Subject: Trackless battery transfer cart, 5 t

Hello,

We equip press shops and moulding plants. Many can't lay rails between their bays, and tie up a crane for every mould they move. We want a flat, battery-driven cart for moulds, racks and pallets, and expect to sell 60 a year.

It carries 5,000 kg at 15 m/min, either way. The load's centre may lie 400 mm from the deck's middle along the cart and 250 mm across. Cranes set loads down hard: reckon with 7,500 kg then, and a quarter of that under one rack foot anywhere on the deck. Racks measure up to 3.1 x 1.7 m and mustn't slide off. The cart may be 3.9 m long, 2.3 m wide and 700 mm high, and weigh 2,500 kg empty. It must turn round in a bay 7 m square.

Floors are concrete, indoors, 5 to 40 °C and sometimes mopped, with 2 % slopes and steps and hollows of 5 mm. Keep 30 mm clear underneath. Our standard is 48 V, with 3.5 kW of drive power. One charge should give four hours' driving at full load; recharging may take 12 hours from a 16 A socket, and the cart mustn't drive off while plugged in.

The operator walks beside it with a radio control, and must be able to carry on if the radio fails. We need an emergency stop at each corner, to ISO 13850, lamps that show which way it is going, and detection of obstacles 2 m ahead at either end. A dead cart must be towable. Our customers' fitters have hand tools but no free crane, and must reach every battery cell and all the controls.

Our maker is a general vehicle and steelwork shop. It cuts, forms, welds, machines and paints, and has regular suppliers for castings, forgings, mouldings, heat treatment, drives and electrical parts.

Regards

# The design

## What 5 t does to the wheels

The empty cart is estimated at 2,300 kg (22.6 kN), with its centre 295 mm behind the middle. With 5 t (49.05 kN) the total is 71.6 kN. Rolling resistance of 3 % and a slope of 2 % need 0.05 x 71.6 = 3.6 kN of pull.

A load 250 mm off centre adds a roll moment of 49.05 x 0.25 = 12.3 kN m. I let each axle carry all of it in turn, which gives upper limits:

- Drive wheel, load 400 mm to the rear, both casters swung to the far side, 75° from dead ahead: 25.8 + (12.3 + 2.7)/1.69 = 34.7 kN.
- Caster, load 400 mm forward, both casters swung to the far side, 70° from trailing: 18.5 + (12.3 + 4.9)/1.2 = 32.8 kN.

## Turning in 7 m, and other choices

| Question | Choice | Alternative, and why it loses |
|---|---|---|
| Steering | Two driven wheels at the rear, two casters in front | A steered axle at 45° sweeps 8.9 m. Driven wheels in the middle with four casters need springs to keep their grip over hollows. |
| Uneven floor | Fixed wheels on an open ladder frame that twists | A rocker on the casters leaves all the roll to the drive wheels; the far one can fall to 7 kN, which leaves less grip for turning. |
| Battery access | Roller drawer to the rear | A hatch over the whole pack, 792 x 722 mm, leaves the fitters lifting cells up through the deck. |
| Control access | Box on slides through one side | Under the deck, the fitter has to creep below or unload the cart. |

The cart turns about the middle of its drive axle. The far front corner is 2,962 mm away, so it sweeps 5.92 m.

## Two drives, 3.5 kW

Each 1,750 W motor gives 11.1 N m at 1,500 rpm. A 94:1 helical-bevel gearbox at a cautious 80 % efficiency makes 840 N m at 16 rpm, which is 15 m/min on a 300 mm wheel. Two wheels pull 2 x 840/0.15 = 11.2 kN against the 3.6 kN needed. Climbing a 5 mm step takes 34.7 kN x 38.4 mm = 1,330 N m at the worst drive wheel, within the 1,550 N m peak.

Each wheel sits between two spherical roller bearings, so the gearbox carries no wheel load. The wheel load alone bends the shaft with 17.4 kN x 107 mm = 1.9 kN m; at the 70 mm section with its keyway that is 63 MPa. The gearbox rides on the shaft, and a 280 mm arm takes its torque to the frame through a rubber bush: 1,550/0.28 = 5.5 kN.

The 16 N m spring-applied brake on each motor holds 16 x 94 = 1,500 N m at the wheel. Press-on polyurethane tyres, rated at 3,500 kg, carry the drive wheels.

## Casters that swing under load

The trail is 140 mm. Rolling straight, a caster carries up to 29.4 kN. I design for 32 kN against a 10 mm step, twice the height asked. The step pushes back with 12.3 kN, so the kingpin bends with 32 x 140 + 12.3 x 227 = 7.3 kN m. At 90 mm diameter that is 102 MPa. Two taper roller bearings take thrust and tilt. Hard, crowned tyres rated at 4,000 kg keep the contact patch small, so the wheels swing more easily.

## A ladder under 8 mm of deck

Two main beams, 140 x 140 x 6, stand over the drive wheels; seven cross beams, 80 x 140 x 5, join them. If 7.5 t lands as one line across the middle, 250 mm to a side, the near beam takes 65 %: 47.7 kN x 2,610/4 = 31.1 kN m with the casters swung forward. That would be 237 MPa in the beam alone, just over yield; with a 300 mm strip of the welded deck as its top flange it is about 191 MPa.

The hatch over the battery plug and fuse has three ribs. One 18.4 kN foot on a rib, spanning 522 mm, gives 2.4 kN m and about 193 MPa. A 50 mm lip round the deck is there to keep racks on.

The casters lift if a 5 t load's centre lies 22.6 x 775/49.05 = 357 mm behind the drive axle. Two feet of 80 mm square tube, under the main beams' rear ends, then catch the cart. They end 40 mm above the floor and 625 mm behind the axle, so it tips by 3.7°. Even 7.5 t centred right at the lip, 657 mm behind the axle, rests on them with (73.6 x 0.657 - 22.6 x 0.775)/0.625 = 49 kN; one foot alone would bear that on its rear edge, 40 mm off its middle, which adds 49 kN x 40 mm = 2.0 kN m of bending: 34 + 60 = 94 MPa.

Straps on the lifting lugs can't hold back a cart with its brakes off, so each end has a 20 mm eye for a rigid bar, welded to the deck's edge and the end band. Pulling all four wheels up a 5 mm step at once would take 71.6 x 38.4/145 = 19 kN, which is 24 MPa beside the 30 mm hole.

## Battery, controls and leads

Twenty-four 2 V, 250 Ah lead cells give 12 kWh. They sit close to the drive axle, where their weight adds grip. Drawn out 980 mm, every cell stands behind the deck. The towing eye still reaches 65 mm over the two middle cells of the first row, so the cell behind each comes out first, and they are then tilted back past the eye. The control box runs out 400 mm; its leads lie in service loops on the cradle floor. Conduits carry a trunk cable to a junction box at each end, with short plugged leads from there.

The safety relay cuts motor enables and brakes at once and the contactor 0.5 s later. Its chain includes the four stop buttons, radio, pendant, brake releases and charger interlock. That interlock opens on mains, so a lead in a dead socket wouldn't hold the cart; a contact in the mains inlet, which any plug opens, is therefore in the chain too.

In the skirts the stop buttons would be only 365 mm above the floor, and ISO 13850 advises 600. Each stands at 615 mm, in a steel box on the side band. A plate at the top and one at the bottom of the box reach 12 mm beyond the button, so that the flat side of a swinging load meets them first.

## Sixty a year: bought drives, cut steel, two castings

| Pieces | Material | Process and what it asks |
|---|---|---|
| Beams, sills, posts, bands, feet, stop boxes | S235 | Sawn sections, square ends, welded in a jig; the stop boxes are cut out and tapped first |
| Deck, pads, hangers, skirts, towing eyes, stop guards, soles of the feet | S235 | Laser-cut; the threads of drive pads and rail hangers are tapped after welding |
| Corner posts, lip | S235 | Rolled or bent at generous radii |
| Tray, cradle, shelf | S235, 5 mm | Laser-cut and folded |
| Tray runners, roller lugs | S355 | Sawn flat bar, reamed |
| Wheel cores | Cast steel | One sand casting for driven and caster wheels; draft from a middle parting |
| Bearing housings | Ductile iron | Sand cast, then milled and bored |
| Drive shafts | 42CrMo4 | Turned, keyways milled, seats ground |
| Kingpins; fork plates | S355 | Turned and ground; laser-cut; then welded |
| Covers, spacers, swivel housings | C45 | Turned |
| Control box | DC01, 2 mm | Laser-cut, folded, welded |

Motors, gearboxes, bearings, tyres, slides, cells, switchgear, lamps and sensors are bought.

## Building it and opening it again

The frame is welded, tapped and painted first. Wheel sets and casters are built on the bench and bolted on from below. The filled battery rolls in from the rear, then the control box goes in from the side. Skirts with their lamps follow, the stop buttons are screwed into their boxes, and the hatch is laid in last.

To reach the cells, lift the hatch and pull the plug, take off the rear end skirt with its sill, undo two M12 bolts and draw the tray out.

## Check against the brief

| Target | Verdict |
|---|---|
| 5,000 kg, 15 m/min, both ways | Met by calculation |
| Off-centre load | Caster tyres met: 32.8 kN against 39.2. Drive tyres missed at the upper limit: 34.7 kN is 1 % over their rating of 34.3, and only the casters' share of the roll leaves a margin, so the new types in the next row must be rated for 34.7 kN rolling, too |
| 7,500 kg set down | Main beams met: about 191 MPa with the deck, against 235. Tyres missed: at full offset they see about 48 kN for a moment, above their ratings, so they must be types rated for 48 kN standing; wider ones would need the bearing housings and fork legs, 10 and 15 mm away, set further apart |
| Quarter of it under one foot | Hatch ribs met, 193 MPa. The hatch's front and rear edges and the open deck between beams missed: they may dent, so small feet belong over a beam or on bearers until both get more ribs. Their pitch and weight have to be worked out, and over the battery they must leave its gas a way to the hatch's gap |
| Racks 3.1 x 1.7 m | Room met: 3,454 x 1,954 mm between the weld beads inside the lip. Its strength isn't shown: a full brake, 20 kN on 7.3 t, can push 5 t against it with about 14 kN, less friction, and the bending of lip and stitch welds under that has to be worked out |
| 3.9 x 2.3 x 0.7 m | Met: 3,660 x 2,200 x 675 mm over towing eyes and stop guards. The scanners must keep within the 187 mm left beyond the lamps at each end |
| 2,500 kg empty | Met by estimate, 2,300 kg; to be weighed with the added ribs and scanners, for which 200 kg are left |
| Turn in 7 m | Room met, 5.92 m; turning from rest at full load to be tested |
| Slopes, steps, hollows | Slope met by calculation, steps too on a dry floor: pushing both casters up, with the load 400 mm forward, takes a grip of (10.2 + 3.6)/33.2 = 0.42, against about 0.7; steps on a mopped floor and grip in hollows to be tested |
| 30 mm clearance | Met: 40 mm at the rear feet, 50 mm at tray and drives, 56 mm at the aerial, unloaded; tyres and beams give a few millimetres |
| 5 to 40 °C, mopped floors | Gasketed box, aluminium plate to spread heat; to be tested |
| 48 V, 3.5 kW | Met: 24 cells of 2 V, two motors of 1,750 W |
| Four hours | Met by calculation: 3.6 kN x 0.25 m/s / (0.8 x 0.8) = 1.4 kW, plus 0.1 kW for brakes and controls, so 9.6 kWh usable last about 6.4 h |
| 12 h recharge, no driving off | Interlock met: any plug in the inlet opens the stop chain, whether its socket is live or dead. Time to be tested: after an 80 % discharge, 200 Ah / 30 A = 6.7 h, plus topping up |
| Radio, and a fallback | Met: if the radio fails, the pendant that comes with each cart plugs into the panel |
| Stop at each corner, ISO 13850 | Four fitted, 615 mm above the floor; conformity to be tested |
| Direction lamps | Met: white leads, red trails |
| Obstacles at 2 m | Met only straight ahead of the sensors, 0.3 to 3 m; missed near the corners |
| Towing | Met by calculation: each end has an eye for a rigid bar, and the brakes can be held off, for up to 15 m/min, where the motors turn at their rated 1,500 rpm |
| Access with hand tools | Met with the deck clear; missed under load: with no crane free, a load over the hatch bars the way to the battery's plug, which must move to the tray's rear end. The way of its leads past the drives has to be worked out |
| 60 a year | Processes suit it: no dedicated press tools. Capacity isn't shown: the shop hours for five carts a month have to be added up |

These weak spots remain, with a cure where someone could be hurt:

- The two sensors at each end stand 610 mm apart, so low objects and those near the corners can be missed. The operator has to watch the path, and a safety laser scanner, set low at each end, must cover the full width. Its guard against knocks has to be worked out, and how its field changes with the way of travel, so that the cart can still drive away from a wall.
- The stop buttons are only a little over the 600 mm that ISO 13850 advises, and the corner of a swinging load can still strike one between its plates, so each box needs side plates too, with room for a hand between them. Handset and pendant have their own stop buttons.
- A 5 t load centred more than 357 mm behind the drive axle still tips the cart on to its rear feet. The front end then rises 180 mm, and drops again when the load is lifted off, so everyone must keep clear of it. How hard the feet land when a crane sets down fast is to be tested.
- With the whole load at the very front, the drive wheels can slip when turning from rest; the turn then has to begin rolling.
- The tray runs 50 mm above the floor, too low for ordinary pallet-truck forks. Cells are changed singly, or the tray is slung.

## Blind corners, dents and the battery's plug come first

Five changes called for above are not in the model that follows: the scanners, the ribs under deck and hatch, tyres rated for 48 kN standing and 34.7 kN rolling, the side plates at the stop buttons, and the plug at the tray's rear end. They all hold up its release: each meets a danger or a demand of the brief.

design.py (build123d, millimetres) builds the pieces and their assembly, and ends with product, the parts list, where each made piece names the folder of its shop programs. Its other words: bodies: what moves as one, the first standing still; joins: how the copies of a body hold; joints: a tree, each at 0 in the pose drawn; couples: gears, screws, belts and cables; rolls: how it runs on the floor; cables: drawn only; order: each copy with the way it comes from, and how far; show: about six seconds of the product at work; along: threaded on before the wire is fixed; carries: the load of its use; yearly: how many are made in a year; spec: the ratings, loads, sizes and flows of such a product; drives: what moves each axis; tools: tool points with their payload; unit: two parts of one bought reducer or screw. Part 1 of 5:

FILE: design.py
"""Trackless battery transfer cart for 5 t. x runs across it (+x: control side), y along it (-y: front), z up."""

import math

from build123d import *


# ---------------------------------------------------------------- Body
LENGTH, WIDTH, CORNER_R = 3500, 2000, 110
DECK_Z, DECK_T = 550, 8
UNDER_DECK = DECK_Z - DECK_T
CLEARANCE = 50  # under the battery tray and the drives
END_Y, SIDE_X = LENGTH / 2, WIDTH / 2
CORNER_X, CORNER_Y = SIDE_X - CORNER_R, END_Y - CORNER_R
CORNER_T = 6
LIP_H, LIP_T, LIP_INSET = 50, 6, 10
STITCH_L, STITCH_LEG, STITCH_PITCH, SIDE_STITCHES, END_STITCHES = 50, 7, 150, 22, 12  # the welds along the lip's foot, outside and inside
BAND_H, BAND_W, BAND_T = 100, 50, 5
BAND_Z = UNDER_DECK - BAND_H
HATCH_W, HATCH_L, HATCH_Y, HATCH_GAP, HATCH_R = 580, 450, 865, 3, 10  # over the battery's plug and fuse; the battery's gas leaves by the gap
HATCH_EYES = [(0, -210), (0, 210)]  # tapped M8 for the eye bolts that lift it, over the gutters
HATCH_RIB, HATCH_RIB_Y = (514, 60, 10), (-165, 0, 165)  # 190 MPa under one foot of a rack of 7.5 t
SKIRT_H, SKIRT_T, SKIRT_HOLE = 365, 3, 7.5
SKIRT_Z = BAND_Z - SKIRT_H
OPENING, SKIRT_SEAM, SKIRT_GAP = 500, 255, 1
TUBE, TUBE_WALL = 40, 3
SILL_Z, TOP_SCREW_Z = 108, BAND_Z - TUBE / 2
POST_L = BAND_Z - SILL_Z - TUBE / 2
DOOR_POST_Y, CORNER_POST_Y, CORNER_POST_X = (OPENING + TUBE) / 2, CORNER_Y - TUBE / 2, CORNER_X - TUBE / 2
BAY_POST_Y = (800, 1335)  # the sill stops at each side of the drive wheel
REAR_SILL_X, STUB_X = 815, 830  # the rear sill comes off with its skirt, and a stub stays at each corner
SIDE_TAB_Y, MIDDLE_TAB_Y, END_TAB_X, TAB_T = (715, 1190), 230, 430, 10
RIVET_NUT, RIVET_BULGE = (9, 10, 12, 5), 12  # M6: body, head, length, unthreaded part
TUBE_PLUG, SILL_CAP_T = (3, 14), 3  # plug: flange, spigot
CLEAR = {3: 3.4, 4: 4.5, 5: 5.5, 6: 6.6, 8: 9, 12: 13.5, 16: 17.5}  # ISO 273, medium
PITCH = {3: 0.5, 4: 0.7, 5: 0.8, 6: 1, 8: 1.25, 10: 1.5, 12: 1.75, 16: 2}
LARGE_WASHER = {6: (6.4, 18, 1.6), 12: (13, 37, 3)}  # ISO 7093, on slots

# Skirt screws, as (place along the skirt, height)
FRONT_SCREWS = [(-y, z) for y in (DOOR_POST_Y, *SIDE_TAB_Y, CORNER_POST_Y) for z in (SILL_Z, TOP_SCREW_Z)]
REAR_SCREWS = [(y, TOP_SCREW_Z) for y in (DOOR_POST_Y, *SIDE_TAB_Y, CORNER_POST_Y)] + [(y, SILL_Z) for y in (DOOR_POST_Y, *BAY_POST_Y, CORNER_POST_Y)]
MIDDLE_SCREWS = [(y, z) for y in (-MIDDLE_TAB_Y, MIDDLE_TAB_Y) for z in (SILL_Z, TOP_SCREW_Z)]
END_SCREWS = [(x, z) for x in (-CORNER_POST_X, -END_TAB_X, 0, END_TAB_X, CORNER_POST_X) for z in (SILL_Z, TOP_SCREW_Z)]

# ---------------------------------------------------------------- Fittings on the skirts and sides
STOP_Y, STOP_Z = 1580, 615
STOP_BOX, STOP_BOX_Z, STOP_GUARD = (80, 120, 5), (455, 670), (100, 120, 5)  # hollow section on the side band, its ends, and the plate on each end, which reaches beyond the button
STOP_LEAD_Z, STOP_DROP = 500, (932, 365)  # the lead goes through the side band, then down beside the main beam
BEZEL_W, BEZEL_H, BEZEL_T, BEZEL_BULGE, BEZEL_SCREWS = 106, 102, 5, 7, (78, 75)
CUP_D, CUP_DEPTH, CUP_WALL, STOP_HEAD_D, PANEL_HOLE = 76, 26, 3, 40, 22.3  # IEC 60947-5-1 mounting hole
CONTACT_BLOCK = (30, 42, 45)
LAMP_X, LAMP_Z, LAMP_W, LAMP_H, LAMP_T, LAMP_SCREWS = 615, 287, 305, 125, 5, (145, 110)
LAMP_RIB, LAMP_FLUTES, LAMP_PLUG_D, LAMP_PLUG_L = 4, (9, 28), 16, 25
AMBER_FIELD, RED_FIELD, FIELD_H = (12, 142), (-86, 4), 76
SENSOR_X, SENSOR_Z, SENSOR_WINDOW = 305, 392, (60, 22)
SENSOR_W, SENSOR_H, SENSOR_L, SENSOR_PLUG_L, SENSOR_SCREWS, SENSOR_SCREW_BACK = 66, 30, 45, 12, 50, 28
BRACKET_T, BRACKET_DROP, BRACKET_SCREWS, BRACKET_SCREW_Z = 4, 24, 36, 363
SIDE_WINDOW_Y, SIDE_WINDOW = -385, (70, 38)
INLET, INLET_MOUTH, INLET_SCREW_BACK = (66, 65, 35), (28, 18), 32  # the charger's mains inlet, behind that window
JUNCTION_PLATE, JUNCTION_BOX, JUNCTION_Z, JUNCTION_SCREWS = (170, 150), (120, 80, 55), 345, 140
JUNCTION_PAD, JUNCTION_Y = (170, 80), 1580  # the rear box hangs under the deck, above the battery's way out
EARTH_AT, EARTH_STUD, EARTH_LUG = (-95, 30), (14, 3, 16), (20, 6, 1)  # beside the inlet; stud: collar, its height, thread; ring terminal: reach, barrel, thickness

# ---------------------------------------------------------------- Beams
BEAM_H, MAIN_W, MAIN_WALL, CROSS_W, CROSS_WALL = 140, 140, 6, 80, 5
BEAM_Z = UNDER_DECK - BEAM_H
WHEEL_X, DRIVE_Y = 845, 1070
CASTER_X, CASTER_Y, TRAIL = 600, -1400, 140
HATCH_BAY, CASTER_BAY, BAY = 820, 320, 420  # bays: between the cross beams' middles
# The open ladder twists by 1 mm under 0.4 kN at a wheel, so all four wheels follow the floor and share the roll of a load that stands off the middle.
CROSS_Y = (CASTER_Y - CASTER_BAY / 2, CASTER_Y + CASTER_BAY / 2, *(HATCH_Y - HATCH_BAY / 2 - k * BAY for k in (3, 2, 1, 0)), HATCH_Y + HATCH_BAY / 2)
MAIN_IN, MAIN_OUT = WHEEL_X - MAIN_W / 2, WHEEL_X + MAIN_W / 2
BEAM_CAP_T = 5
MAIN_L = LENGTH - 2 * (BAND_W + BEAM_CAP_T)
LEDGE, LEDGE_L, LEDGE_X = (60, 80, 4), HATCH_BAY - CROSS_W, 291  # under the hatch's sides and the deck beside them
HEADER, HEADER_L = (40, 80, 4), 2 * LEDGE_X - LEDGE[0]  # under the deck before and behind the hatch
VENT_D, VENT_DROP, LEDGE_VENTS, HEADER_VENTS = 20, 22, (-320, -160, 0, 160, 320), (-160, 0, 160)  # through both and the last cross beam, so that no gas stays under the deck
GUTTER, GUTTER_L, GUTTER_Y = (50, 20, 3), 940, (HATCH_L + HATCH_GAP) / 2  # under the hatch's gap; they spill beside the battery
GUSSET_Y, GUSSET_T = (-1400, -700, 0, 615, 1430), 8
LIFT_Y, LIFT_T, LIFT_W, LIFT_DROP, LIFT_EYE = (-1000, 1450), 20, 150, 55, 40  # slung with the side skirts off
TOW_T, TOW_W, TOW_REACH, TOW_R, TOW_PIN = 20, 120, 45, 35, 30  # an eye for a rigid bar, on the deck's edge and the end band
CATCH_W, CATCH_WALL, CATCH_SOLE_T, CATCH_Y, CATCH_Z = 80, 5, 10, 1655, 40  # feet that catch the cart if a load too far back lifts the casters
CONDUIT_D, CONDUIT_WALL, CONDUIT_L, CONDUIT_BUSH = 25, 1.5, 860, (18, 2, 10)  # bush: bore, flange, spigot
CONDUITS, CONDUIT_Z = ((800, -1170), (620, HATCH_Y)), BEAM_Z - CONDUIT_D / 2
PLATE_T, PLATE_R = 5, 6  # cradle, shelf and tray, and their inside bend radius

# ---------------------------------------------------------------- Wheels and drives
WHEEL_D, TREAD_W, TREAD_T, TREAD_EDGE = 300, 130, 22, 6
# Press-on tyres of cast polyurethane on a steel band. The drive tyres, 95 Shore A, give 2 under 20 kN and 2.5 under 28 kN, 11 % of the tread.
# The casters' tyres, 75 Shore D and crowned, give 1.8 under 32 kN and stand on a patch of 46 x 71, so that they swing round under load.
TREAD_CROWN, TYRE_BORE, TYRE_GRIP = 6, 240, 0.3  # the band goes on with 17 t, and its grip holds 16 kN m
BAND_STRETCH = 0.2  # of that grip; the band is drawn as it sits on the rim
AXLE_Z, TREAD_R, RIM_R = WHEEL_D / 2, WHEEL_D / 2 - TREAD_T, (TYRE_BORE + TYRE_GRIP) / 2
RIM_T, WEB_T, HUB_D, HUB_L, CAST_DRAFT, CAST_R = 18, 22, 124, 140, 2, 12
LEAD = 1  # lead-in chamfer of turned pieces
WHEEL_BORE, GEAR_BORE, MOTOR_SHAFT, SLIP = 70, 50, 24, 0.04
WHEEL_KEY, GEAR_KEY, MOTOR_KEY = (20, 12, 110, 7.5, 4.9), (14, 9, 140, 5.5, 3.8), (8, 7, 40, 4, 3.3)  # DIN 6885: width, height, length, depth in shaft and hub
ROLLER, TAPER, BALL = (60, 110, 28), (90, 140, 32), (40, 90, 23)  # bearings 22212, 32018 and 6308
K6, M5, H7, N7 = 0.015, 0.02, 0.02, -0.03  # middle of the fit, over the nominal size
SEAL, SMALL_SEAL, SWIVEL_SEAL = (80, 100, 10), (70, 90, 10), (120, 150, 12)  # DIN 3760
LOCKNUT, LOCKNUT_PITCH, RELIEF = (60, 80, 13), 2, (57, 4)  # GUK M60 x 2
ABUTMENT = (70, 2)
HOUSING_AT, HOUSING_W, HOUSING_D, HOUSING_H, HOUSING_MOUTH, HOUSING_LIP, BEARING_IN = 75, 56, 150, 110, (98, 2), (92, 4), 18  # the seal's lip runs 3 inside the end of its land
FOOT_L, FOOT_T, FOOT_BOLTS, SPOT_D, SPOT_DEPTH, DOWEL, NIPPLE_SEAT = 260, 25, 210, 32, 1.5, (10, 24), 14
BEARING_AT = HOUSING_AT + BEARING_IN  # from the middle of the wheel
BEARING_END, COVER_AT = BEARING_AT + ROLLER[2], HOUSING_AT + HOUSING_W
COVER_D, COVER_T, COVER_FLOOR, COVER_BORE, COVER_PCD = 148, 12, 4, 96, 130
FLOAT = 1  # of the inner bearing, each way
GEAR_X, GEAR_W, GEAR_R, GEAR_WALL, GEAR_HUB_L, GEAR_PCD, GEAR_PILOT, GEAR_REACH, RATIO = 610, 160, 100, 20, 170, 140, 90, 220, 94
GEAR_AT = WHEEL_X - GEAR_X
SLEEVE_L = GEAR_AT - GEAR_HUB_L / 2 - BEARING_END - FLOAT
NIP = 2  # a shaft step ends this far inside what is clamped on it
SHAFT_IN, SHAFT_OUT, SHAFT_TAP = -(GEAR_AT + GEAR_HUB_L / 2 - NIP), BEARING_END + LOCKNUT[2] + NIP, 40
END_WASHER = (68, 10)
FLANGE_D, FLANGE_T, FLANGE_PCD, FLANGE_HOLE, SPIGOT = 200, 12, 165, 12, (130, 3.5)  # IEC 60072 FF165
MOTOR_D, MOTOR_L, BRAKE_D, BRAKE_L, ENCODER_D, ENCODER_L = 140, 290, 130, 55, 60, 35
TERMINAL_BOX, TERMINAL_BACK = (80, 90, 48), 235
RELEASE_SWITCH, RELEASE_SWITCH_AT = (20, 36, 14), (16, 74, -9)  # on each brake, beside its hand release
MOTOR_Y = DRIVE_Y - GEAR_REACH
# The gearbox rides on the shaft alone. An arm with a rubber bush takes its torque to the frame: 5.5 kN at the peak, which bends the shaft's end with 77 MPa.
ARM_T, ARM_R, ARM_EYE_R, ARM_EYE_Z = 20, 85, 48, 340
ARM_EYE = (CROSS_Y[6] - DRIVE_Y, ARM_EYE_Z - AXLE_Z)
ARM_L, ARM_ANGLE = math.hypot(*ARM_EYE), math.degrees(math.atan2(ARM_EYE[1], ARM_EYE[0]))
ARM_JIG = (115, 200)  # holes along the arm, for the mill
ARM_BUSH, ARM_SLEEVE = (30, 60, 32), (16.2, 30, 40)  # rubber and steel: bore, outside, length
ARM_LUG_T, ARM_LUG_W, ARM_LUG_R, ARM_LUG_SLOT = 15, 60, 32, 6  # the slot lies along the arm, so that the bush is clamped where it falls
ARM_X = GEAR_X - (GEAR_W + ARM_T) / 2
PAD_Z, PAD_T, PAD_L, PAD_X, PAD_WINDOW = AXLE_Z + HOUSING_H, 20, 340, (690, 990), (144, 224)
HANGER_T, HANGER_SPAN, HANGER_TOP_X, HANGER_TOE = 12, 300, 600, 50
HANGER_WEB = (HANGER_SPAN - HANGER_T, 165, 10)  # one on each side of the wheel, lapped on the main beam

# ---------------------------------------------------------------- Casters
FORK_GAP, LEG_T, LEG_R, END_PLAY = 160, 15, 55, 1
CROWN_Z, CROWN_T, CROWN_LAND, CROWN_PILOT = 314, 20, 10, (50, 10)
# 32 kN against a step of 10 tilt a caster with 7.3 kN m: 102 MPa in the kingpin, 255 in its fillet, and 69 kN on bearings that bear 270.
KINGPIN_Z, KINGPIN_FLANGE, KINGPIN_SHOULDER, KINGPIN_R = CROWN_Z + CROWN_T, (150, 12), 104, 2
LEG_TOP = (-KINGPIN_FLANGE[0] / 2, 180)  # the crown's land runs round the legs and the kingpin's flange, which has a fillet weld of 8 all round
SWIVEL_NUT, SWIVEL_RELIEF = (90, 120, 20), 87  # GUK M90 x 2
SWIVEL_Z, SWIVEL_H, SWIVEL_D, SWIVEL_SHOULDER = 349, 165, 175, (128, 45)
GREASE_ROOM, GREASE_WAY, NIPPLE_TAP = 16, 5, 8  # between seal and lower bearing, fed through the flange
LOWER_BEARING_Z = SWIVEL_Z + SWIVEL_SEAL[2] + GREASE_ROOM
UPPER_BEARING_Z = LOWER_BEARING_Z + TAPER[2] + SWIVEL_SHOULDER[1]
SWIVEL_FLANGE, SWIVEL_PCD, SWIVEL_ANGLE, CAP_T, CAP_SPIGOT, CAP_PCD = (250, 18), 218, 30, 8, 3, 158
CASTER_PLATE, CASTER_BOLTS = (340, 300, 20), (290, 160)  # it bears under two cross beams; its bolts go in from below, beside the fork
CASTER_PLATE_Z = BEAM_Z - CASTER_PLATE[2]
CASTER_PAD, CASTER_WINDOW = (2 * (MAIN_IN - CASTER_X), CASTER_BAY - CROSS_W, 20), (236, 190)
JIG_D, JIG_HOLES = 7, [(-55, 90), (30, 90)]  # in the legs, for the welding jig and the mill
KEEPER, KEEPER_SCREWS, KEEPER_BITE, KEEPER_TAIL = (100, 30, 8), 70, 7, 17  # axle holder after DIN 15058, with smaller screws
SPACER_D, CASTER_BORE = 52, 80

# ---------------------------------------------------------------- Battery
BATTERY_Y = 1140
CELL, COLUMNS, ROWS, POLE_SPAN, POLE, POLE_TAP = (125, 173, 310), 6, 4, 100, (22, 8), 16
CELL_GAP = 6  # a grid of sponge sheets stands between the cells and takes up their +-2
CELL_PITCH = (CELL[0] + CELL_GAP, CELL[1] + CELL_GAP)
CELL_ROOM = (COLUMNS * CELL_PITCH[0] + CELL_GAP, ROWS * CELL_PITCH[1] + CELL_GAP)
CELL_Z = CLEARANCE + PLATE_T
POLE_Z, LINK_T, LINK_EYE, LINK_CORE, LINK_D, LUG_L, LUG_RISE = CELL_Z + CELL[2] + POLE[1], 4, (8.4, 25), 7, 12, 38, 8
POLE_CUP, POLE_CAP = (22.4, 30, 6, 15), (2, 3)  # insulation round each eye: bore, outside, below and above the pole's face; its cap: top, spigot
POLE_WASHERS = ((16, 1.6), (14.8, 2))  # flat and spring washer: 11 N m put 47 MPa on the eye
POLE_FUSE = (58, 26, 20)  # its body: reach from the pole, width, height
TRAY_END_X, TRAY_END_FLANGE, BAR, BAR_BOLT_X = CELL_ROOM[0] / 2, 50, (890, 30, 15), 428
TRAY_W, TRAY_L, TRAY_FLANGE, TRAY_H = CELL_ROOM[0] + 2 * PLATE_T, CELL_ROOM[1] + 2 * PLATE_T, 95, 310
CELL_PAD, PAD_SQUEEZE = (790, 20, 6), 2  # sponge strip under each bar
TRAY_END_H = CELL[2] + CELL_PAD[2] - PAD_SQUEEZE
BAR_Z = CELL_Z + TRAY_END_H
COLUMN_X = [(i - (COLUMNS - 1) / 2) * CELL_PITCH[0] for i in range(COLUMNS)]
ROW_Y = [BATTERY_Y + (j - (ROWS - 1) / 2) * CELL_PITCH[1] for j in range(ROWS)]
FRONT_POLE_Y = ROW_Y[0] - POLE_SPAN / 2
# The string begins and ends at the front of the two middle columns, under the hatch. Short links lead from (column, row) to the next row,
# long ones from the front (-1) or rear (1) pole of (column, row) to the next column.
PLUS_X, MINUS_X = COLUMN_X[2:4]
SHORT_LINKS = [(i, j) for i in range(COLUMNS) for j in range(ROWS - 1) if j != 1 or i in (0, COLUMNS - 1)]
LONG_LINKS = [(0, 0, -1), (4, 0, -1), (1, 1, 1), (3, 1, 1), (1, 2, -1), (3, 2, -1), (0, 3, 1), (2, 3, 1), (4, 3, 1)]
CONNECTOR, CONNECTOR_TONGUE, CONNECTOR_POLES, CONNECTOR_SCREWS = (80, 55, 25), (26, 33, 15), 25, 44  # each half of the battery's plug; on the tray's front flange
CONNECTOR_GRIP = 0.08
CONNECTOR_AT = (-185, BATTERY_Y - 428, CLEARANCE + TRAY_H)  # the socket's mouth

# The tray is a roller drawer. With its plug pulled and the rear end skirt off it runs out until all cells stand behind the deck, two of them partly under the towing eye.
# A roller at the front of each runner goes in a rail, and the runner rides on a second one at the rail's mouth.
# Right out, these carry 4 and 6.5 kN, and bend runner and rail with 80 and 50 MPa.
TRAY_TRAVEL, TRAY_PLAY = 980, 5  # play on each side, for the weldment's +-3
TRACK_ROLLER, ROLLER_STUD, ROLLER_NUT = (52, 24), (20, 41, 21, 1.5), (30, 10)  # KR 52; its stud: diameter, length, thread, pitch
TRAY_RUNNER, RUNNER_Z, RAIL = (25, 60), 165, (70, 40, 8)
INNER_ROLLER_Y, MOUTH_ROLLER_Y, ROLLER_EDGE = 370, 1645, 35
RUNNER_OUT = TRAY_W / 2 + TRAY_RUNNER[0]
RAIL_IN, RAIL_OUT, RAIL_Z = RUNNER_OUT + TRAY_PLAY, RUNNER_OUT + TRAY_PLAY + RAIL[1], RUNNER_Z - TRACK_ROLLER[0] / 2 - RAIL[2]
RAIL_Y, RAIL_STOP_Y = (INNER_ROLLER_Y - ROLLER_EDGE, END_Y - BAND_W), INNER_ROLLER_Y + TRAY_TRAVEL + (TRACK_ROLLER[0] + 16) / 2
MOUTH_ROLLER_Z = RUNNER_Z - (TRAY_RUNNER[1] + TRACK_ROLLER[0]) / 2
RAIL_HANGER_W, RAIL_HANGER_T = 50, 20
RAIL_HANGER_Y = (CROSS_Y[5] + (CROSS_W + RAIL_HANGER_T) / 2, RAIL_Y[1] - RAIL_HANGER_T / 2)
TRAY_LUG, TRAY_SLOT, TRAY_BOLT_X = (100, 50, 15), (15, 10), RAIL_OUT + RAIL_HANGER_W / 2  # two bolts hold it shut; slot: width, play along it
RUNNER_Y = (RAIL_Y[0], RAIL_Y[1] + TRAY_LUG[2])

# ---------------------------------------------------------------- Charger shelf
SHELF_W, SHELF_L, SHELF_Y, SHELF_Z, SHELF_H = 800, BAY - CROSS_W, CROSS_Y[5] - BAY / 2, 385, 85
# Bought apparatus, which hangs under it: middle (x to the right, y to the front), length, width, height, screw
SHELF_GEAR = {"Charger": (-140, 65, 300, 180, 90, 5), "Sounder": (60, 115, 90, 70, 55, 5), "Plus post": (-345, 5, 80, 30, 30, 5), "Minus post": (70, 5, 80, 30, 30, 5)}
EAR_L, EAR_T = 14, 4
MOTOR_CABLE, POWER_CABLE, ENCODER_CABLE = 15, 10, 9
CLIP_T, CLIP_W, CLIP_X, CLIP_REACH = 2, 12, 380, 9
# Each cable under the shelf: its diameter, its y, the x of its clips
CLIP_LINES = {"motor": (MOTOR_CABLE, -140, (CLIP_X, -CLIP_X)), "encoder": (ENCODER_CABLE, -100, (CLIP_X, -CLIP_X)), "plus": (POWER_CABLE, -60, (CLIP_X, -100)),
              "mains": (POWER_CABLE, 95, (-CLIP_X,))}
CLIP_TAPS = {name: [(x, y + d / 2 + CLIP_REACH) for x in xs] for name, (d, y, xs) in CLIP_LINES.items()}
CLEAT_X, CLEAT_Y, CLEAT_H, CLEAT_W, CLEAT_REACH = (-335, 150), -120, 35, 16, 16  # a cleat holds each lead from the battery's plug clear of those
CLEAT_TAPS = [(x + CLEAT_REACH, CLEAT_Y) for x in CLEAT_X]
BAND_CLIP_Y, BAND_CLIP_BACK = (-180, 40), 38  # the mains lead, under the side band

# ---------------------------------------------------------------- Control box
BOX_FRONT, BOX_Z, BOX_T, BOX_R = 958, 160, 2, 2
BOX_W, BOX_H = 476, 226
BOX_DEPTH = 400
BOX_X = BOX_FRONT - BOX_DEPTH / 2
LID_H, LID_PLAY, LID_SCREW_X, LID_SCREW_DROP = 22, 0.4, 140, 15
RIM_W, GASKET_T, GASKET_SQUEEZE = 10, 6, 2  # a rim on the box's walls, and a sponge gasket in the lid
LID_TOP = BOX_H + 2 * BOX_T + GASKET_T - GASKET_SQUEEZE
CLINCH = (5.4, 0.9, 7.9, 2)  # M4 self-clinching nut: shank and body
PANEL_HIGH, PANEL_LOW, METER_Z, METER, LEGEND, LEGEND_RISE = 310, 245, 324, (56, 42), (40, 14, 1.5), 33
KEY_Y, PILOT_Y, METER_Y, SELECTOR_Y, SWITCH_L = -136, -76, 10, (96, 156, 216), 45
ISOLATOR_AT = (PILOT_Y, PANEL_LOW)
PANEL_HOLES = [(KEY_Y, PANEL_HIGH), (PILOT_Y, PANEL_HIGH), *[(y, PANEL_HIGH) for y in SELECTOR_Y], ISOLATOR_AT, (SELECTOR_Y[0], PANEL_LOW), (METER_Y, METER_Z)]
BARREL_D, RING_H, STEM = 22, 8, (10, 6)  # panel devices: M22 x 1, front ring, operator's stem
ISOLATOR, ISOLATOR_STUDS, KNOB_GRIP = (60, 60, 45), 30, 0.08  # behind the black knob
CRADLE_X, CRADLE_W = (540, MAIN_OUT), 530
PAN_X, PAN_W = 110, 470  # the cradle's floor runs on under the service loops
TIE_D, TIE_X, TIE_Y, TIE_PITCH = 6, 450, 222, 20  # holes along its edges for the cables' ties
SLIDE, SLIDE_Y, SLIDE_SCREW_X = (400, 50, 19), 214, (-190, 130)  # the box runs out 400 on two slides
SLIDE_SLOT = 10  # the slides are set in these slots, square and central to the opening
SLIDE_X, RUNNER = CRADLE_X[0] + SLIDE[0] / 2, (30, 11)
MOUNT, MOUNT_BOLTS = (374, 450, 8), [(x, y) for x in (-170, 150) for y in (-SLIDE_Y, SLIDE_Y)]
MOUNT_Z = BOX_Z + BOX_T + MOUNT[2]
BOX_GEAR = {"Left controller": (-90, 145, 170, 120, 55, 4), "Right controller": (-90, 20, 170, 120, 55, 4), "Contactor": (-130, -90, 90, 56, 70, 4),
            "Negative bar": (-35, -90, 80, 30, 30, 4), "Converter": (-90, -170, 160, 70, 38, 4), "Receiver": (75, 125, 110, 80, 40, 4), "Control fuse": (60, 55, 80, 40, 35, 4),
            "Safety relay": (65, 192, 120, 45, 95, 4)}
AERIAL, AERIAL_WHIP = (20, -100, 70, 30, 14, 5), (16, 80)  # under the cradle, it reaches below the skirts
BOARD, BOARD_AT, BOARD_HOLES, STANDOFF, SOCKET_H = (120, 200, 1.6), (70, -80), (110, 95), 10, 10
# Glands of EN 62444: thread, width across the flats, length, and the bore of the insert as it closes on the cable
GLAND_SIZES = {"Gland": (20, 24, 25, 11), "Motor gland": (25, 30, 28, MOTOR_CABLE), "Aerial gland": (12, 15, 20, 3)}
GLAND_THREAD, GLAND_DOME, GLAND_NUT_H = 10, 8, 6
GLAND_HIGH, GLAND_LOW = 352, 300
GLANDS = {"plus": (-90, GLAND_HIGH), "minus": (-45, GLAND_HIGH), "rear": (0, GLAND_HIGH), "front": (-175, GLAND_HIGH), "shelf": (110, GLAND_HIGH), "brakes": (215, GLAND_HIGH), "aerial": (-130, GLAND_LOW),
          "left motor": (145, GLAND_LOW), "left encoder": (190, GLAND_LOW), "right motor": (20, GLAND_LOW), "right encoder": (65, GLAND_LOW)}
GLAND_OF = {lead: "Motor gland" if "motor" in lead else "Aerial gland" if lead == "aerial" else "Gland" for lead in GLANDS}
GLAND_PLACES = {size: [GLANDS[lead] for lead in GLANDS if GLAND_OF[lead] == size] for size in GLAND_SIZES}
PLUGS = {"supply": (-48, -80), "front": (-48, -45), "contactor": (-48, -15), "rear": (-48, 25), "shelf": (-48, 62), "drives": (-22, 88), "safety relay": (22, 88),
         "receiver": (48, 62), "pendant": (48, 28), "panel": (48, -30), "brakes": (48, -65)}  # latched sockets on the board, no two alike

X, Y, Z = Vector(1, 0, 0), Vector(0, 1, 0), Vector(0, 0, 1)
UP = (Align.CENTER, Align.CENTER, Align.MIN)
DOWN = (Align.CENTER, Align.CENTER, Align.MAX)
SIDES = (1, -1)


# ================================================================ Shared forms
def at(point, z=Z, x=None):
    """A place whose z axis points along z."""
    return Plane(point, x_dir=x or (Y if abs(z.X) else X), z_dir=z).location


def circle_of(pcd, angle=45):
    """Four holes on a pitch circle."""
    x, y = pcd / 2 * math.cos(math.radians(angle)), pcd / 2 * math.sin(math.radians(angle))
    return [(x, y), (-x, y), (-x, -y), (x, -y)]


def grid_of(dx, dy, nx=2, ny=2):
    return [((i - (nx - 1) / 2) * dx, (j - (ny - 1) / 2) * dy) for i in range(nx) for j in range(ny)]


def steps(start, *rows):
    """Corners (radius, z) of a stepped round, from rows of (diameter, z where it ends)."""
    corners = []
    for d, end in rows:
        corners += [(d / 2, start), (d / 2, end)]
        start = end
    return corners


def section(outside, inside=None, lead=LEAD):
    """Half section of a turned piece, with a lead-in on every outer corner."""
    ring = outside + (inside or [(0, outside[0][1]), (0, outside[-1][1])])[::-1]
    points = []
    for before, corner, after in zip(ring[-1:] + ring, ring, ring[1:] + ring[:1]):
        into, out = Vector(corner) - Vector(before), Vector(after) - Vector(corner)
        if corner[0] and into.cross(out).Z > 0 and abs(into.dot(out)) < 1e-6:
            size = min(lead, 0.4 * into.length, 0.4 * out.length)
            points += [(p.X, p.Y) for p in (Vector(corner) - into.normalized() * size, Vector(corner) + out.normalized() * size)]
        else:
            points.append(corner)
    return points


def turned(points, holes=(), hole_d=0):
    with BuildPart() as part:
        with BuildSketch(Plane.XZ):
            Polygon(*points, align=None)
        revolve(axis=Axis.Z)
        if holes:
            with Locations(*holes):
                Hole(hole_d / 2)
    return part.part


def plate(w, h, t, r=0, holes=(), hole_d=0):
    with BuildPart() as part:
        with BuildSketch():
            RectangleRounded(w, h, r) if r else Rectangle(w, h)
            if holes:
                with Locations(*holes):
                    Circle(hole_d / 2, mode=Mode.SUBTRACT)
        extrude(amount=t)
    return part.part


def box_tube(w, h, wall, start, end, taps=()):
    """Cold-formed hollow section along z, with holes for rivet nuts in its +x wall."""
    with BuildPart() as part:
        with BuildSketch(Plane.XY.offset(start)):
            RectangleRounded(w, h, 2 * wall)
            RectangleRounded(w - 2 * wall, h - 2 * wall, wall, mode=Mode.SUBTRACT)
        extrude(amount=end - start)
        if taps:
            with Locations(*[at((w / 2, 0, z), X) for z in taps]):
                CounterSinkHole(RIVET_NUT[0] / 2, RIVET_NUT[1] / 2, wall, 90)
    return part.part


def bent_section(path, t, r):
    """Section of a strip of thickness t whose middle follows path, with inside radius r."""
    with BuildSketch() as sketch:
        with BuildLine():
            FilletPolyline(*path, radius=r + t / 2)
        trace(line_width=t)
    return sketch.sketch.clean()


def key_seat(key, shaft_d, z):
    """The room for a parallel key in the +y side of a shaft along z."""
    with BuildPart() as room:
        with BuildSketch(Plane((0, shaft_d / 2 - key[3], z), x_dir=Z, z_dir=Y)):
            SlotOverall(key[2], key[0])
        extrude(amount=key[1])
    return room.part


def keyway(key, bore, length):
    """The room for a parallel key in the +y side of a bore along z."""
    with BuildPart() as room:
        Box(key[0], bore / 2 + key[4], length, align=(Align.CENTER, Align.MIN, Align.CENTER))
    return room.part


# ================================================================ Frame
def make_deck_plate():
    with BuildPart() as deck:
        with BuildSketch():
            RectangleRounded(WIDTH, LENGTH, CORNER_R)
            with Locations((0, HATCH_Y)):
                RectangleRounded(HATCH_W + 2 * HATCH_GAP, HATCH_L + 2 * HATCH_GAP, HATCH_R + HATCH_GAP, mode=Mode.SUBTRACT)
        extrude(amount=DECK_T)
    return deck.part


def make_hatch():
    return plate(HATCH_W, HATCH_L, DECK_T, HATCH_R, HATCH_EYES, 8)


def make_hatch_rib():
    return plate(*HATCH_RIB)


def make_lip_half():
    with BuildPart() as lip:
        with BuildSketch():
            for inset, mode in ((LIP_INSET, Mode.ADD), (LIP_INSET + LIP_T, Mode.SUBTRACT)):
                RectangleRounded(WIDTH - 2 * inset, LENGTH - 2 * inset, CORNER_R - inset, mode=mode)
        extrude(amount=LIP_H)
        split(bisect_by=Plane.XZ)
    return lip.part


def make_stitch_weld():
    """A bead along x, in the corner between the deck at z = 0 and the lip at y = 0."""
    with BuildPart() as bead:
        with BuildSketch():
            SlotOverall(STITCH_L, 2 * STITCH_LEG)
            split(bisect_by=Plane.XZ, keep=Keep.BOTTOM)
        revolve(axis=Axis.X, revolution_arc=90)
    return bead.part


def band(length, taps=()):
    """Channel with its back on y = 0 and its flanges toward +y."""
    with BuildPart() as channel:
        with BuildSketch():
            Rectangle(BAND_H, BAND_W, align=(Align.CENTER, Align.MIN))
            with Locations((0, BAND_T)):
                Rectangle(BAND_H - 2 * BAND_T, BAND_W, align=(Align.CENTER, Align.MIN), mode=Mode.SUBTRACT)
        extrude(amount=length / 2, both=True)
        for d, points in dict(taps).items():
            with Locations(*[at(point, -X) for point in points]):
                Cylinder(d / 2, BAND_T, align=DOWN, mode=Mode.SUBTRACT)
    return channel.part


BAND_TAPS = {4: [(-BAND_H / 2, INLET_SCREW_BACK, SIDE_WINDOW_Y + s * SENSOR_SCREWS / 2) for s in SIDES],
             5: [(-BAND_H / 2, BAND_CLIP_BACK, y) for y in BAND_CLIP_Y]}  # for the mains inlet and its lead


def make_side_band():
    """With a hole at each end for a stop button's lead."""
    with BuildPart() as channel:
        add(band(2 * CORNER_Y, BAND_TAPS))
        with Locations(*[at((STOP_LEAD_Z - BAND_Z - BAND_H / 2, 0, end * STOP_Y), Y) for end in ENDS]):
            Cylinder(CONDUIT_D / 2 - CONDUIT_WALL, BAND_T, align=UP, mode=Mode.SUBTRACT)
    return channel.part


def make_end_band():
    return band(2 * CORNER_X)


def make_corner_post():
    with BuildPart() as post:
        with BuildSketch():
            Circle(CORNER_R)
            Circle(CORNER_R - CORNER_T, mode=Mode.SUBTRACT)
            Rectangle(CORNER_R, CORNER_R, align=Align.MIN, mode=Mode.INTERSECT)
        extrude(amount=UNDER_DECK - SKIRT_Z)
    return post.part


def make_main_beam():
    return box_tube(MAIN_W, BEAM_H, MAIN_WALL, -MAIN_L / 2, MAIN_L / 2)


def make_beam_cap():
    return plate(MAIN_W, BEAM_H, BEAM_CAP_T, 2 * MAIN_WALL)


def make_cross_beam():
    return box_tube(CROSS_W, BEAM_H, CROSS_WALL, -MAIN_IN, MAIN_IN)


def vented_tube(size, length, vents):
    """Hollow section along z, drilled across near its +y side."""
    with BuildPart() as tube:
        add(box_tube(*size, -length / 2, length / 2))
        with Locations(*[at((0, size[1] / 2 - VENT_DROP, z), X) for z in vents]):
            Hole(VENT_D / 2)
    return tube.part


def make_vented_beam():
    """The last cross beam; the battery's gas passes through it to the hatch."""
    return vented_tube((CROSS_W, BEAM_H, CROSS_WALL), 2 * MAIN_IN, HEADER_VENTS)


def make_hatch_ledge():
    return vented_tube(LEDGE, LEDGE_L, LEDGE_VENTS)


def make_hatch_header():
    return vented_tube(HEADER, HEADER_L, HEADER_VENTS)


def open_channel(size, start, end):
    """Channel along z with its back on y = 0, open toward +y."""
    width, height, wall = size
    with BuildPart() as channel:
        with BuildSketch(Plane.XY.offset(start)):
            Rectangle(width, height, align=(Align.CENTER, Align.MIN))
            with Locations((0, wall)):
                Rectangle(width - 2 * wall, height, align=(Align.CENTER, Align.MIN), mode=Mode.SUBTRACT)
        extrude(amount=end - start)
    return channel.part


def make_gutter():
    return open_channel(GUTTER, -GUTTER_L / 2, GUTTER_L / 2)


def make_gusset():
    return plate(SIDE_X - BAND_T - MAIN_OUT, BAND_H - 2 * BAND_T, GUSSET_T, 8)


def make_post():
    return box_tube(TUBE, TUBE, TUBE_WALL, 0, POST_L, [POST_L - TUBE / 2])


SILL_X, SILL_Y = CORNER_X - SILL_CAP_T, CORNER_Y - SILL_CAP_T
LONG_SILL, SHORT_SILL, END_SILL = (-SILL_Y, BAY_POST_Y[0] + TUBE / 2), (BAY_POST_Y[1] - TUBE / 2, SILL_Y), (-SILL_X, SILL_X)
REAR_SILL, SILL_STUB = (-REAR_SILL_X, REAR_SILL_X), (STUB_X, SILL_X)


def sill_taps(span, screws):
    return sorted(along for along, z in screws if z == SILL_Z and span[0] < along < span[1])


def make_control_sill():
    return box_tube(TUBE, TUBE, TUBE_WALL, *LONG_SILL, sill_taps(LONG_SILL, FRONT_SCREWS + REAR_SCREWS))


def make_plain_sill():
    return box_tube(TUBE, TUBE, TUBE_WALL, *LONG_SILL, sill_taps(LONG_SILL, FRONT_SCREWS + MIDDLE_SCREWS + REAR_SCREWS))


def make_short_sill():
    return box_tube(TUBE, TUBE, TUBE_WALL, *SHORT_SILL, sill_taps(SHORT_SILL, REAR_SCREWS))


def make_end_sill():
    return box_tube(TUBE, TUBE, TUBE_WALL, *END_SILL, sill_taps(END_SILL, END_SCREWS))


def make_rear_sill():
    return box_tube(TUBE, TUBE, TUBE_WALL, *REAR_SILL, sill_taps(REAR_SILL, END_SCREWS))


def make_sill_stub():
    return box_tube(TUBE, TUBE, TUBE_WALL, *SILL_STUB, sill_taps(SILL_STUB, END_SCREWS))


def make_sill_cap():
    return plate(TUBE, TUBE, SILL_CAP_T, 2 * TUBE_WALL)


def make_skirt_tab():
    return plate(TUBE, TUBE, TAB_T, 2, [(0, 0)], 6)


def make_junction_plate():
    """Its origin is the middle top screw of the front end skirt."""
    with BuildPart() as part:
        with BuildSketch():
            with Locations((0, TUBE / 2)):
                RectangleRounded(*JUNCTION_PLATE, 5, align=(Align.CENTER, Align.MAX))
            Circle(3, mode=Mode.SUBTRACT)
            with Locations((0, JUNCTION_Z - TOP_SCREW_Z)), GridLocations(JUNCTION_SCREWS, 0, 2, 1):
                Circle(2.5, mode=Mode.SUBTRACT)
        extrude(amount=TAB_T)
    return part.part


JUNCTION_TAPS = grid_of(JUNCTION_SCREWS, 0, 2, 1)


def make_junction_pad():
    return plate(*JUNCTION_PAD, TAB_T, 5, JUNCTION_TAPS, 5)


def hung_eye(width, top, radius):
    """Outline from a straight top edge of (left, right) down round an eye at the origin."""
    flanks = []
    for x, side in ((width[0], 1), (width[1], -1)):
        angle = math.atan2(top, x) + side * math.acos(radius / math.hypot(x, top))
        flanks.append((radius * math.cos(angle), radius * math.sin(angle)))
    with BuildSketch() as sketch:
        with BuildLine():
            Polyline(flanks[1], (width[1], top), (width[0], top), flanks[0])
            ThreePointArc(flanks[0], (0, -radius), flanks[1])
        make_face()
    return sketch.sketch


def make_lifting_lug():
    with BuildPart() as lug:
        extrude(hung_eye((-LIFT_W / 2, LIFT_W / 2), LIFT_DROP, LIFT_EYE + 5), amount=LIFT_T, dir=Z)
        Hole(LIFT_EYE / 2)
    return lug.part


def make_tow_eye():
    """Its straight edge, toward +y, lies on the deck's edge and the end band."""
    with BuildPart() as eye:
        extrude(hung_eye((-TOW_W / 2, TOW_W / 2), TOW_REACH, TOW_R), amount=TOW_T, dir=Z)
        Hole(TOW_PIN / 2)
    return eye.part


def make_catch_foot():
    return box_tube(CATCH_W, CATCH_W, CATCH_WALL, CATCH_Z + CATCH_SOLE_T, BEAM_Z)


def make_catch_sole():
    return plate(CATCH_W, CATCH_W, CATCH_SOLE_T, 2 * CATCH_WALL)


def make_stop_box():
    """The button sits in its +x wall, with tapped holes; the lead leaves through the other."""
    depth, _, wall = STOP_BOX
    with BuildPart() as box:
        add(box_tube(*STOP_BOX, *STOP_BOX_Z))
        with Locations(at((depth / 2, 0, STOP_Z), X)):
            Cylinder(CUP_D / 2 + 1, wall, align=DOWN, mode=Mode.SUBTRACT)
        with Locations(*[at((depth / 2, y, STOP_Z + z), X) for y, z in grid_of(*BEZEL_SCREWS)]):
            Cylinder(2.5, wall, align=DOWN, mode=Mode.SUBTRACT)
        with Locations(at((-depth / 2, 0, STOP_LEAD_Z), X)):
            Cylinder(CONDUIT_D / 2 - CONDUIT_WALL, wall, align=UP, mode=Mode.SUBTRACT)
    return box.part


def make_stop_guard():
    return plate(*STOP_GUARD, 10)


def make_conduit():
    with BuildPart() as tube:
        Cylinder(CONDUIT_D / 2, CONDUIT_L)
        Hole(CONDUIT_D / 2 - CONDUIT_WALL)
    return tube.part


HOUSING_MIDDLE = HOUSING_AT + HOUSING_W / 2
PAD_TAPS = grid_of(2 * HOUSING_MIDDLE, FOOT_BOLTS)
PAD_DOWELS = grid_of(2 * HOUSING_MIDDLE, 0, 2, 1)


def make_drive_pad():
    """Its origin lies over the middle of the wheel; +x is outboard."""
    with BuildPart() as pad:
        with BuildSketch():
            with Locations((PAD_X[0] - WHEEL_X, 0)):
                RectangleRounded(PAD_X[1] - PAD_X[0], PAD_L, 10, align=(Align.MIN, Align.CENTER))
            RectangleRounded(*PAD_WINDOW, 10, mode=Mode.SUBTRACT)
        extrude(amount=PAD_T)
        with Locations(*PAD_TAPS):
            Hole(8)
        with Locations(*PAD_DOWELS):
            Hole(DOWEL[0] / 2 + 0.1)
    return pad.part


def make_drive_hanger():
    """Its origin is the inner lower corner of the main beam."""
    foot, (inner, outer) = PAD_Z + PAD_T - BEAM_Z, (x - MAIN_IN for x in (PAD_X[0] + 10, PAD_X[1] - 10))
    with BuildPart() as hanger:
        with BuildSketch() as outline:
            Polygon((inner, foot), (outer, foot), (outer, foot + HANGER_TOE), (MAIN_W, 0), (0, 0), (0, BEAM_H), (HANGER_TOP_X - MAIN_IN, BEAM_H), (inner, foot + HANGER_TOE), align=None)
            fillet(outline.vertices().sort_by_distance((0, 0, 0))[0], 2 * MAIN_WALL)
        extrude(amount=HANGER_T)
    return hanger.part


def make_hanger_web():
    return plate(*HANGER_WEB)


def make_torque_lug():
    with BuildPart() as lug:
        with BuildSketch():
            add(hung_eye((-ARM_LUG_W / 2, ARM_LUG_W / 2), BEAM_Z - ARM_EYE_Z, ARM_LUG_R))
            SlotCenterToCenter(ARM_LUG_SLOT, CLEAR[16], rotation=ARM_ANGLE, mode=Mode.SUBTRACT)
        extrude(amount=ARM_LUG_T)
    return lug.part


def keeper_holes(pin_d):
    return [(s * KEEPER_SCREWS / 2, pin_d / 2 - KEEPER_BITE + KEEPER[1] / 2) for s in SIDES]


def make_caster_pad():
    """The window clears the swivel housing and its bolts."""
    with BuildPart() as pad:
        with BuildSketch():
            RectangleRounded(*CASTER_PAD[:2], 10)
            RectangleRounded(*CASTER_WINDOW, 15, mode=Mode.SUBTRACT)
        extrude(amount=CASTER_PAD[2])
        with GridLocations(*CASTER_BOLTS, 2, 2):
            Hole(8)
    return pad.part


def make_tray_rail():
    """z is the cart's y; the stop bolt goes through its back."""
    with BuildPart() as rail:
        add(open_channel(RAIL, *RAIL_Y))
        with Locations(at((0, 0, RAIL_STOP_Y), Y)):
            Cylinder(8, RAIL[2], align=UP, mode=Mode.SUBTRACT)
    return rail.part


RAIL_HANGER_TAP = (TRAY_BOLT_X - RAIL_OUT, RUNNER_Z - RAIL_Z)


def make_rail_hanger():
    """Its origin is the outer lower corner of the rail, which lies on its toe."""
    toe, top = -TRAY_RUNNER[1], UNDER_DECK - RAIL_Z
    with BuildPart() as hanger:
        with BuildSketch():
            Polygon((0, 0), (-RAIL[1], 0), (-RAIL[1], toe), (RAIL_HANGER_W, toe), (RAIL_HANGER_W, top), (0, top), align=None)
        extrude(amount=RAIL_HANGER_T)
        with Locations(RAIL_HANGER_TAP):
            Hole(6)
    return hanger.part


def roller_bar(start, end, stud):
    """Flat bar along z, reamed across at (y, z) for a roller's stud."""
    with BuildPart() as bar:
        with BuildSketch(Plane.XY.offset(start)):
            Rectangle(*TRAY_RUNNER)
        extrude(amount=end - start)
        with Locations(at((0, *stud), X)):
            Hole(ROLLER_STUD[0] / 2)
    return bar.part


ROLLER_LUG_Z = RAIL_Z - TRAY_RUNNER[1] / 2
ROLLER_LUG = (-ROLLER_EDGE, ROLLER_EDGE, (MOUTH_ROLLER_Z - ROLLER_LUG_Z, 0))


def make_roller_lug():
    return roller_bar(*ROLLER_LUG)


def trough_path(width, height, t):
    return [(-(width - t) / 2, height), (-(width - t) / 2, t / 2), ((width - t) / 2, t / 2), ((width - t) / 2, height)]


CRADLE_Z = BOX_Z - SLIDE[2] - PLATE_T
CRADLE_PATH = trough_path(CRADLE_W, UNDER_DECK - CRADLE_Z, PLATE_T)
SLIDE_SCREWS = [(SLIDE_X + x - BOX_X, s * SLIDE_Y) for s in SIDES for x in SLIDE_SCREW_X]
TIE_HOLES = [(TIE_X + x - BOX_X, y) for x, y in grid_of(TIE_PITCH, 2 * TIE_Y, 8, 2)]

def make_box_cradle():
    """Its origin lies under the middle of the control box; the walls step down under the main beam."""
    with BuildPart() as cradle:
        extrude(Plane.YZ.offset(CRADLE_X[0] - BOX_X) * bent_section(CRADLE_PATH, PLATE_T, PLATE_R), amount=CRADLE_X[1] - CRADLE_X[0], dir=X)
        with Locations((MAIN_IN - BOX_X, 0, BEAM_Z - CRADLE_Z)):
            Box(MAIN_W, CRADLE_W, BEAM_H, align=(Align.MIN, Align.CENTER, Align.MIN), mode=Mode.SUBTRACT)
        with Locations((PAN_X - BOX_X, 0)):
            Box(CRADLE_X[0] - PAN_X, PAN_W, PLATE_T, align=(Align.MIN, Align.CENTER, Align.MIN))
        with BuildSketch():
            with Locations(*SLIDE_SCREWS):
                SlotCenterToCenter(SLIDE_SLOT, CLEAR[6], rotation=90)
        extrude(amount=PLATE_T, mode=Mode.SUBTRACT)
        for d, holes in ((TIE_D, TIE_HOLES), (5, ear_holes(AERIAL))):
            with Locations(*holes):
                Hole(d / 2)
    return cradle.part


def ear_holes(gear):
    x, y, length = gear[:3]
    return [(x + s * (length - EAR_L) / 2, y) for s in SIDES]


SHELF_PATH = trough_path(SHELF_L, SHELF_H, PLATE_T)
SHELF_TAPS = [hole for gear in SHELF_GEAR.values() for hole in ear_holes(gear)]
SHELF_HOLES = [(x, -y) for x, y in SHELF_TAPS + sum(CLIP_TAPS.values(), CLEAT_TAPS)]


def make_charger_shelf():
    with BuildPart() as shelf:
        extrude(Plane.YZ * bent_section(SHELF_PATH, PLATE_T, PLATE_R), amount=SHELF_W / 2, both=True)
        with Locations(*SHELF_HOLES):
            Hole(2.5)
    return shelf.part


# ================================================================ Skirts: x along the skirt, y the height over the floor
def side_skirt(end, screws, window=False):
    with BuildPart() as skirt:
        with BuildSketch():
            with Locations((end * (CORNER_Y + SKIRT_SEAM) / 2, SKIRT_Z + SKIRT_H / 2)):
                RectangleRounded(CORNER_Y - SKIRT_SEAM, SKIRT_H, 2)
            with Locations(*screws):
                Circle(SKIRT_HOLE / 2, mode=Mode.SUBTRACT)
            if window:
                with Locations((SIDE_WINDOW_Y, BAND_Z)):
                    RectangleRounded(SIDE_WINDOW[0], 2 * SIDE_WINDOW[1], 3, mode=Mode.SUBTRACT)
        extrude(amount=SKIRT_T)
    return skirt.part


def make_front_skirt():
    return side_skirt(-1, FRONT_SCREWS)


def make_window_skirt():
    return side_skirt(-1, FRONT_SCREWS, window=True)


def make_rear_skirt():
    return side_skirt(1, REAR_SCREWS)


def make_middle_skirt():
    with BuildPart() as skirt:
        with BuildSketch():
            with Locations((0, SKIRT_Z + SKIRT_H / 2)):
                RectangleRounded(2 * (SKIRT_SEAM - SKIRT_GAP), SKIRT_H, 2)
            with Locations(*MIDDLE_SCREWS):
                Circle(SKIRT_HOLE / 2, mode=Mode.SUBTRACT)
        extrude(amount=SKIRT_T)
    return skirt.part


def make_end_skirt():
    with BuildPart() as skirt:
        with BuildSketch():
            with Locations((0, SKIRT_Z + SKIRT_H / 2)):
                RectangleRounded(2 * CORNER_X, SKIRT_H, 2)
            with Locations(*END_SCREWS):
                Circle(SKIRT_HOLE / 2, mode=Mode.SUBTRACT)
            with Locations((-LAMP_X, LAMP_Z), (LAMP_X, LAMP_Z)):
                Circle(LAMP_PLUG_D / 2 + 2, mode=Mode.SUBTRACT)
                with GridLocations(*LAMP_SCREWS, 3, 2):
                    Circle(CLEAR[4] / 2, mode=Mode.SUBTRACT)
            with Locations((-SENSOR_X, SENSOR_Z), (SENSOR_X, SENSOR_Z)):
                RectangleRounded(*SENSOR_WINDOW, 2, mode=Mode.SUBTRACT)
                with Locations((0, BRACKET_SCREW_Z - SENSOR_Z)), GridLocations(BRACKET_SCREWS, 0, 2, 1):
                    Circle(CLEAR[4] / 2, mode=Mode.SUBTRACT)
        extrude(amount=SKIRT_T)
    return skirt.part


SENSOR_SEAT_Z = SENSOR_Z - SENSOR_H / 2
BRACKET_PATH = [(SENSOR_L, -BRACKET_T / 2), (BRACKET_T / 2, -BRACKET_T / 2), (BRACKET_T / 2, -BRACKET_DROP)]
BRACKET_SEAT_TAPS = [(s * SENSOR_SCREWS / 2, SENSOR_SCREW_BACK, 0) for s in SIDES]
BRACKET_LEG_TAPS = [(s * BRACKET_SCREWS / 2, 0, BRACKET_SCREW_Z - SENSOR_SEAT_Z) for s in SIDES]
INLET_SCREWS = [(s * SENSOR_SCREWS / 2, INLET_SCREW_BACK) for s in SIDES]


def make_sensor_bracket():
    """The sensor sits on z = 0; the leg lies against the skirt at y = 0."""
    with BuildPart() as bracket:
        extrude(Plane.YZ * bent_section(BRACKET_PATH, BRACKET_T, BRACKET_T), amount=SENSOR_W / 2, both=True)
        with Locations(*BRACKET_SEAT_TAPS, *[at(tap, -Y) for tap in BRACKET_LEG_TAPS]):
            Cylinder(2, BRACKET_T, align=DOWN, mode=Mode.SUBTRACT)
    return bracket.part
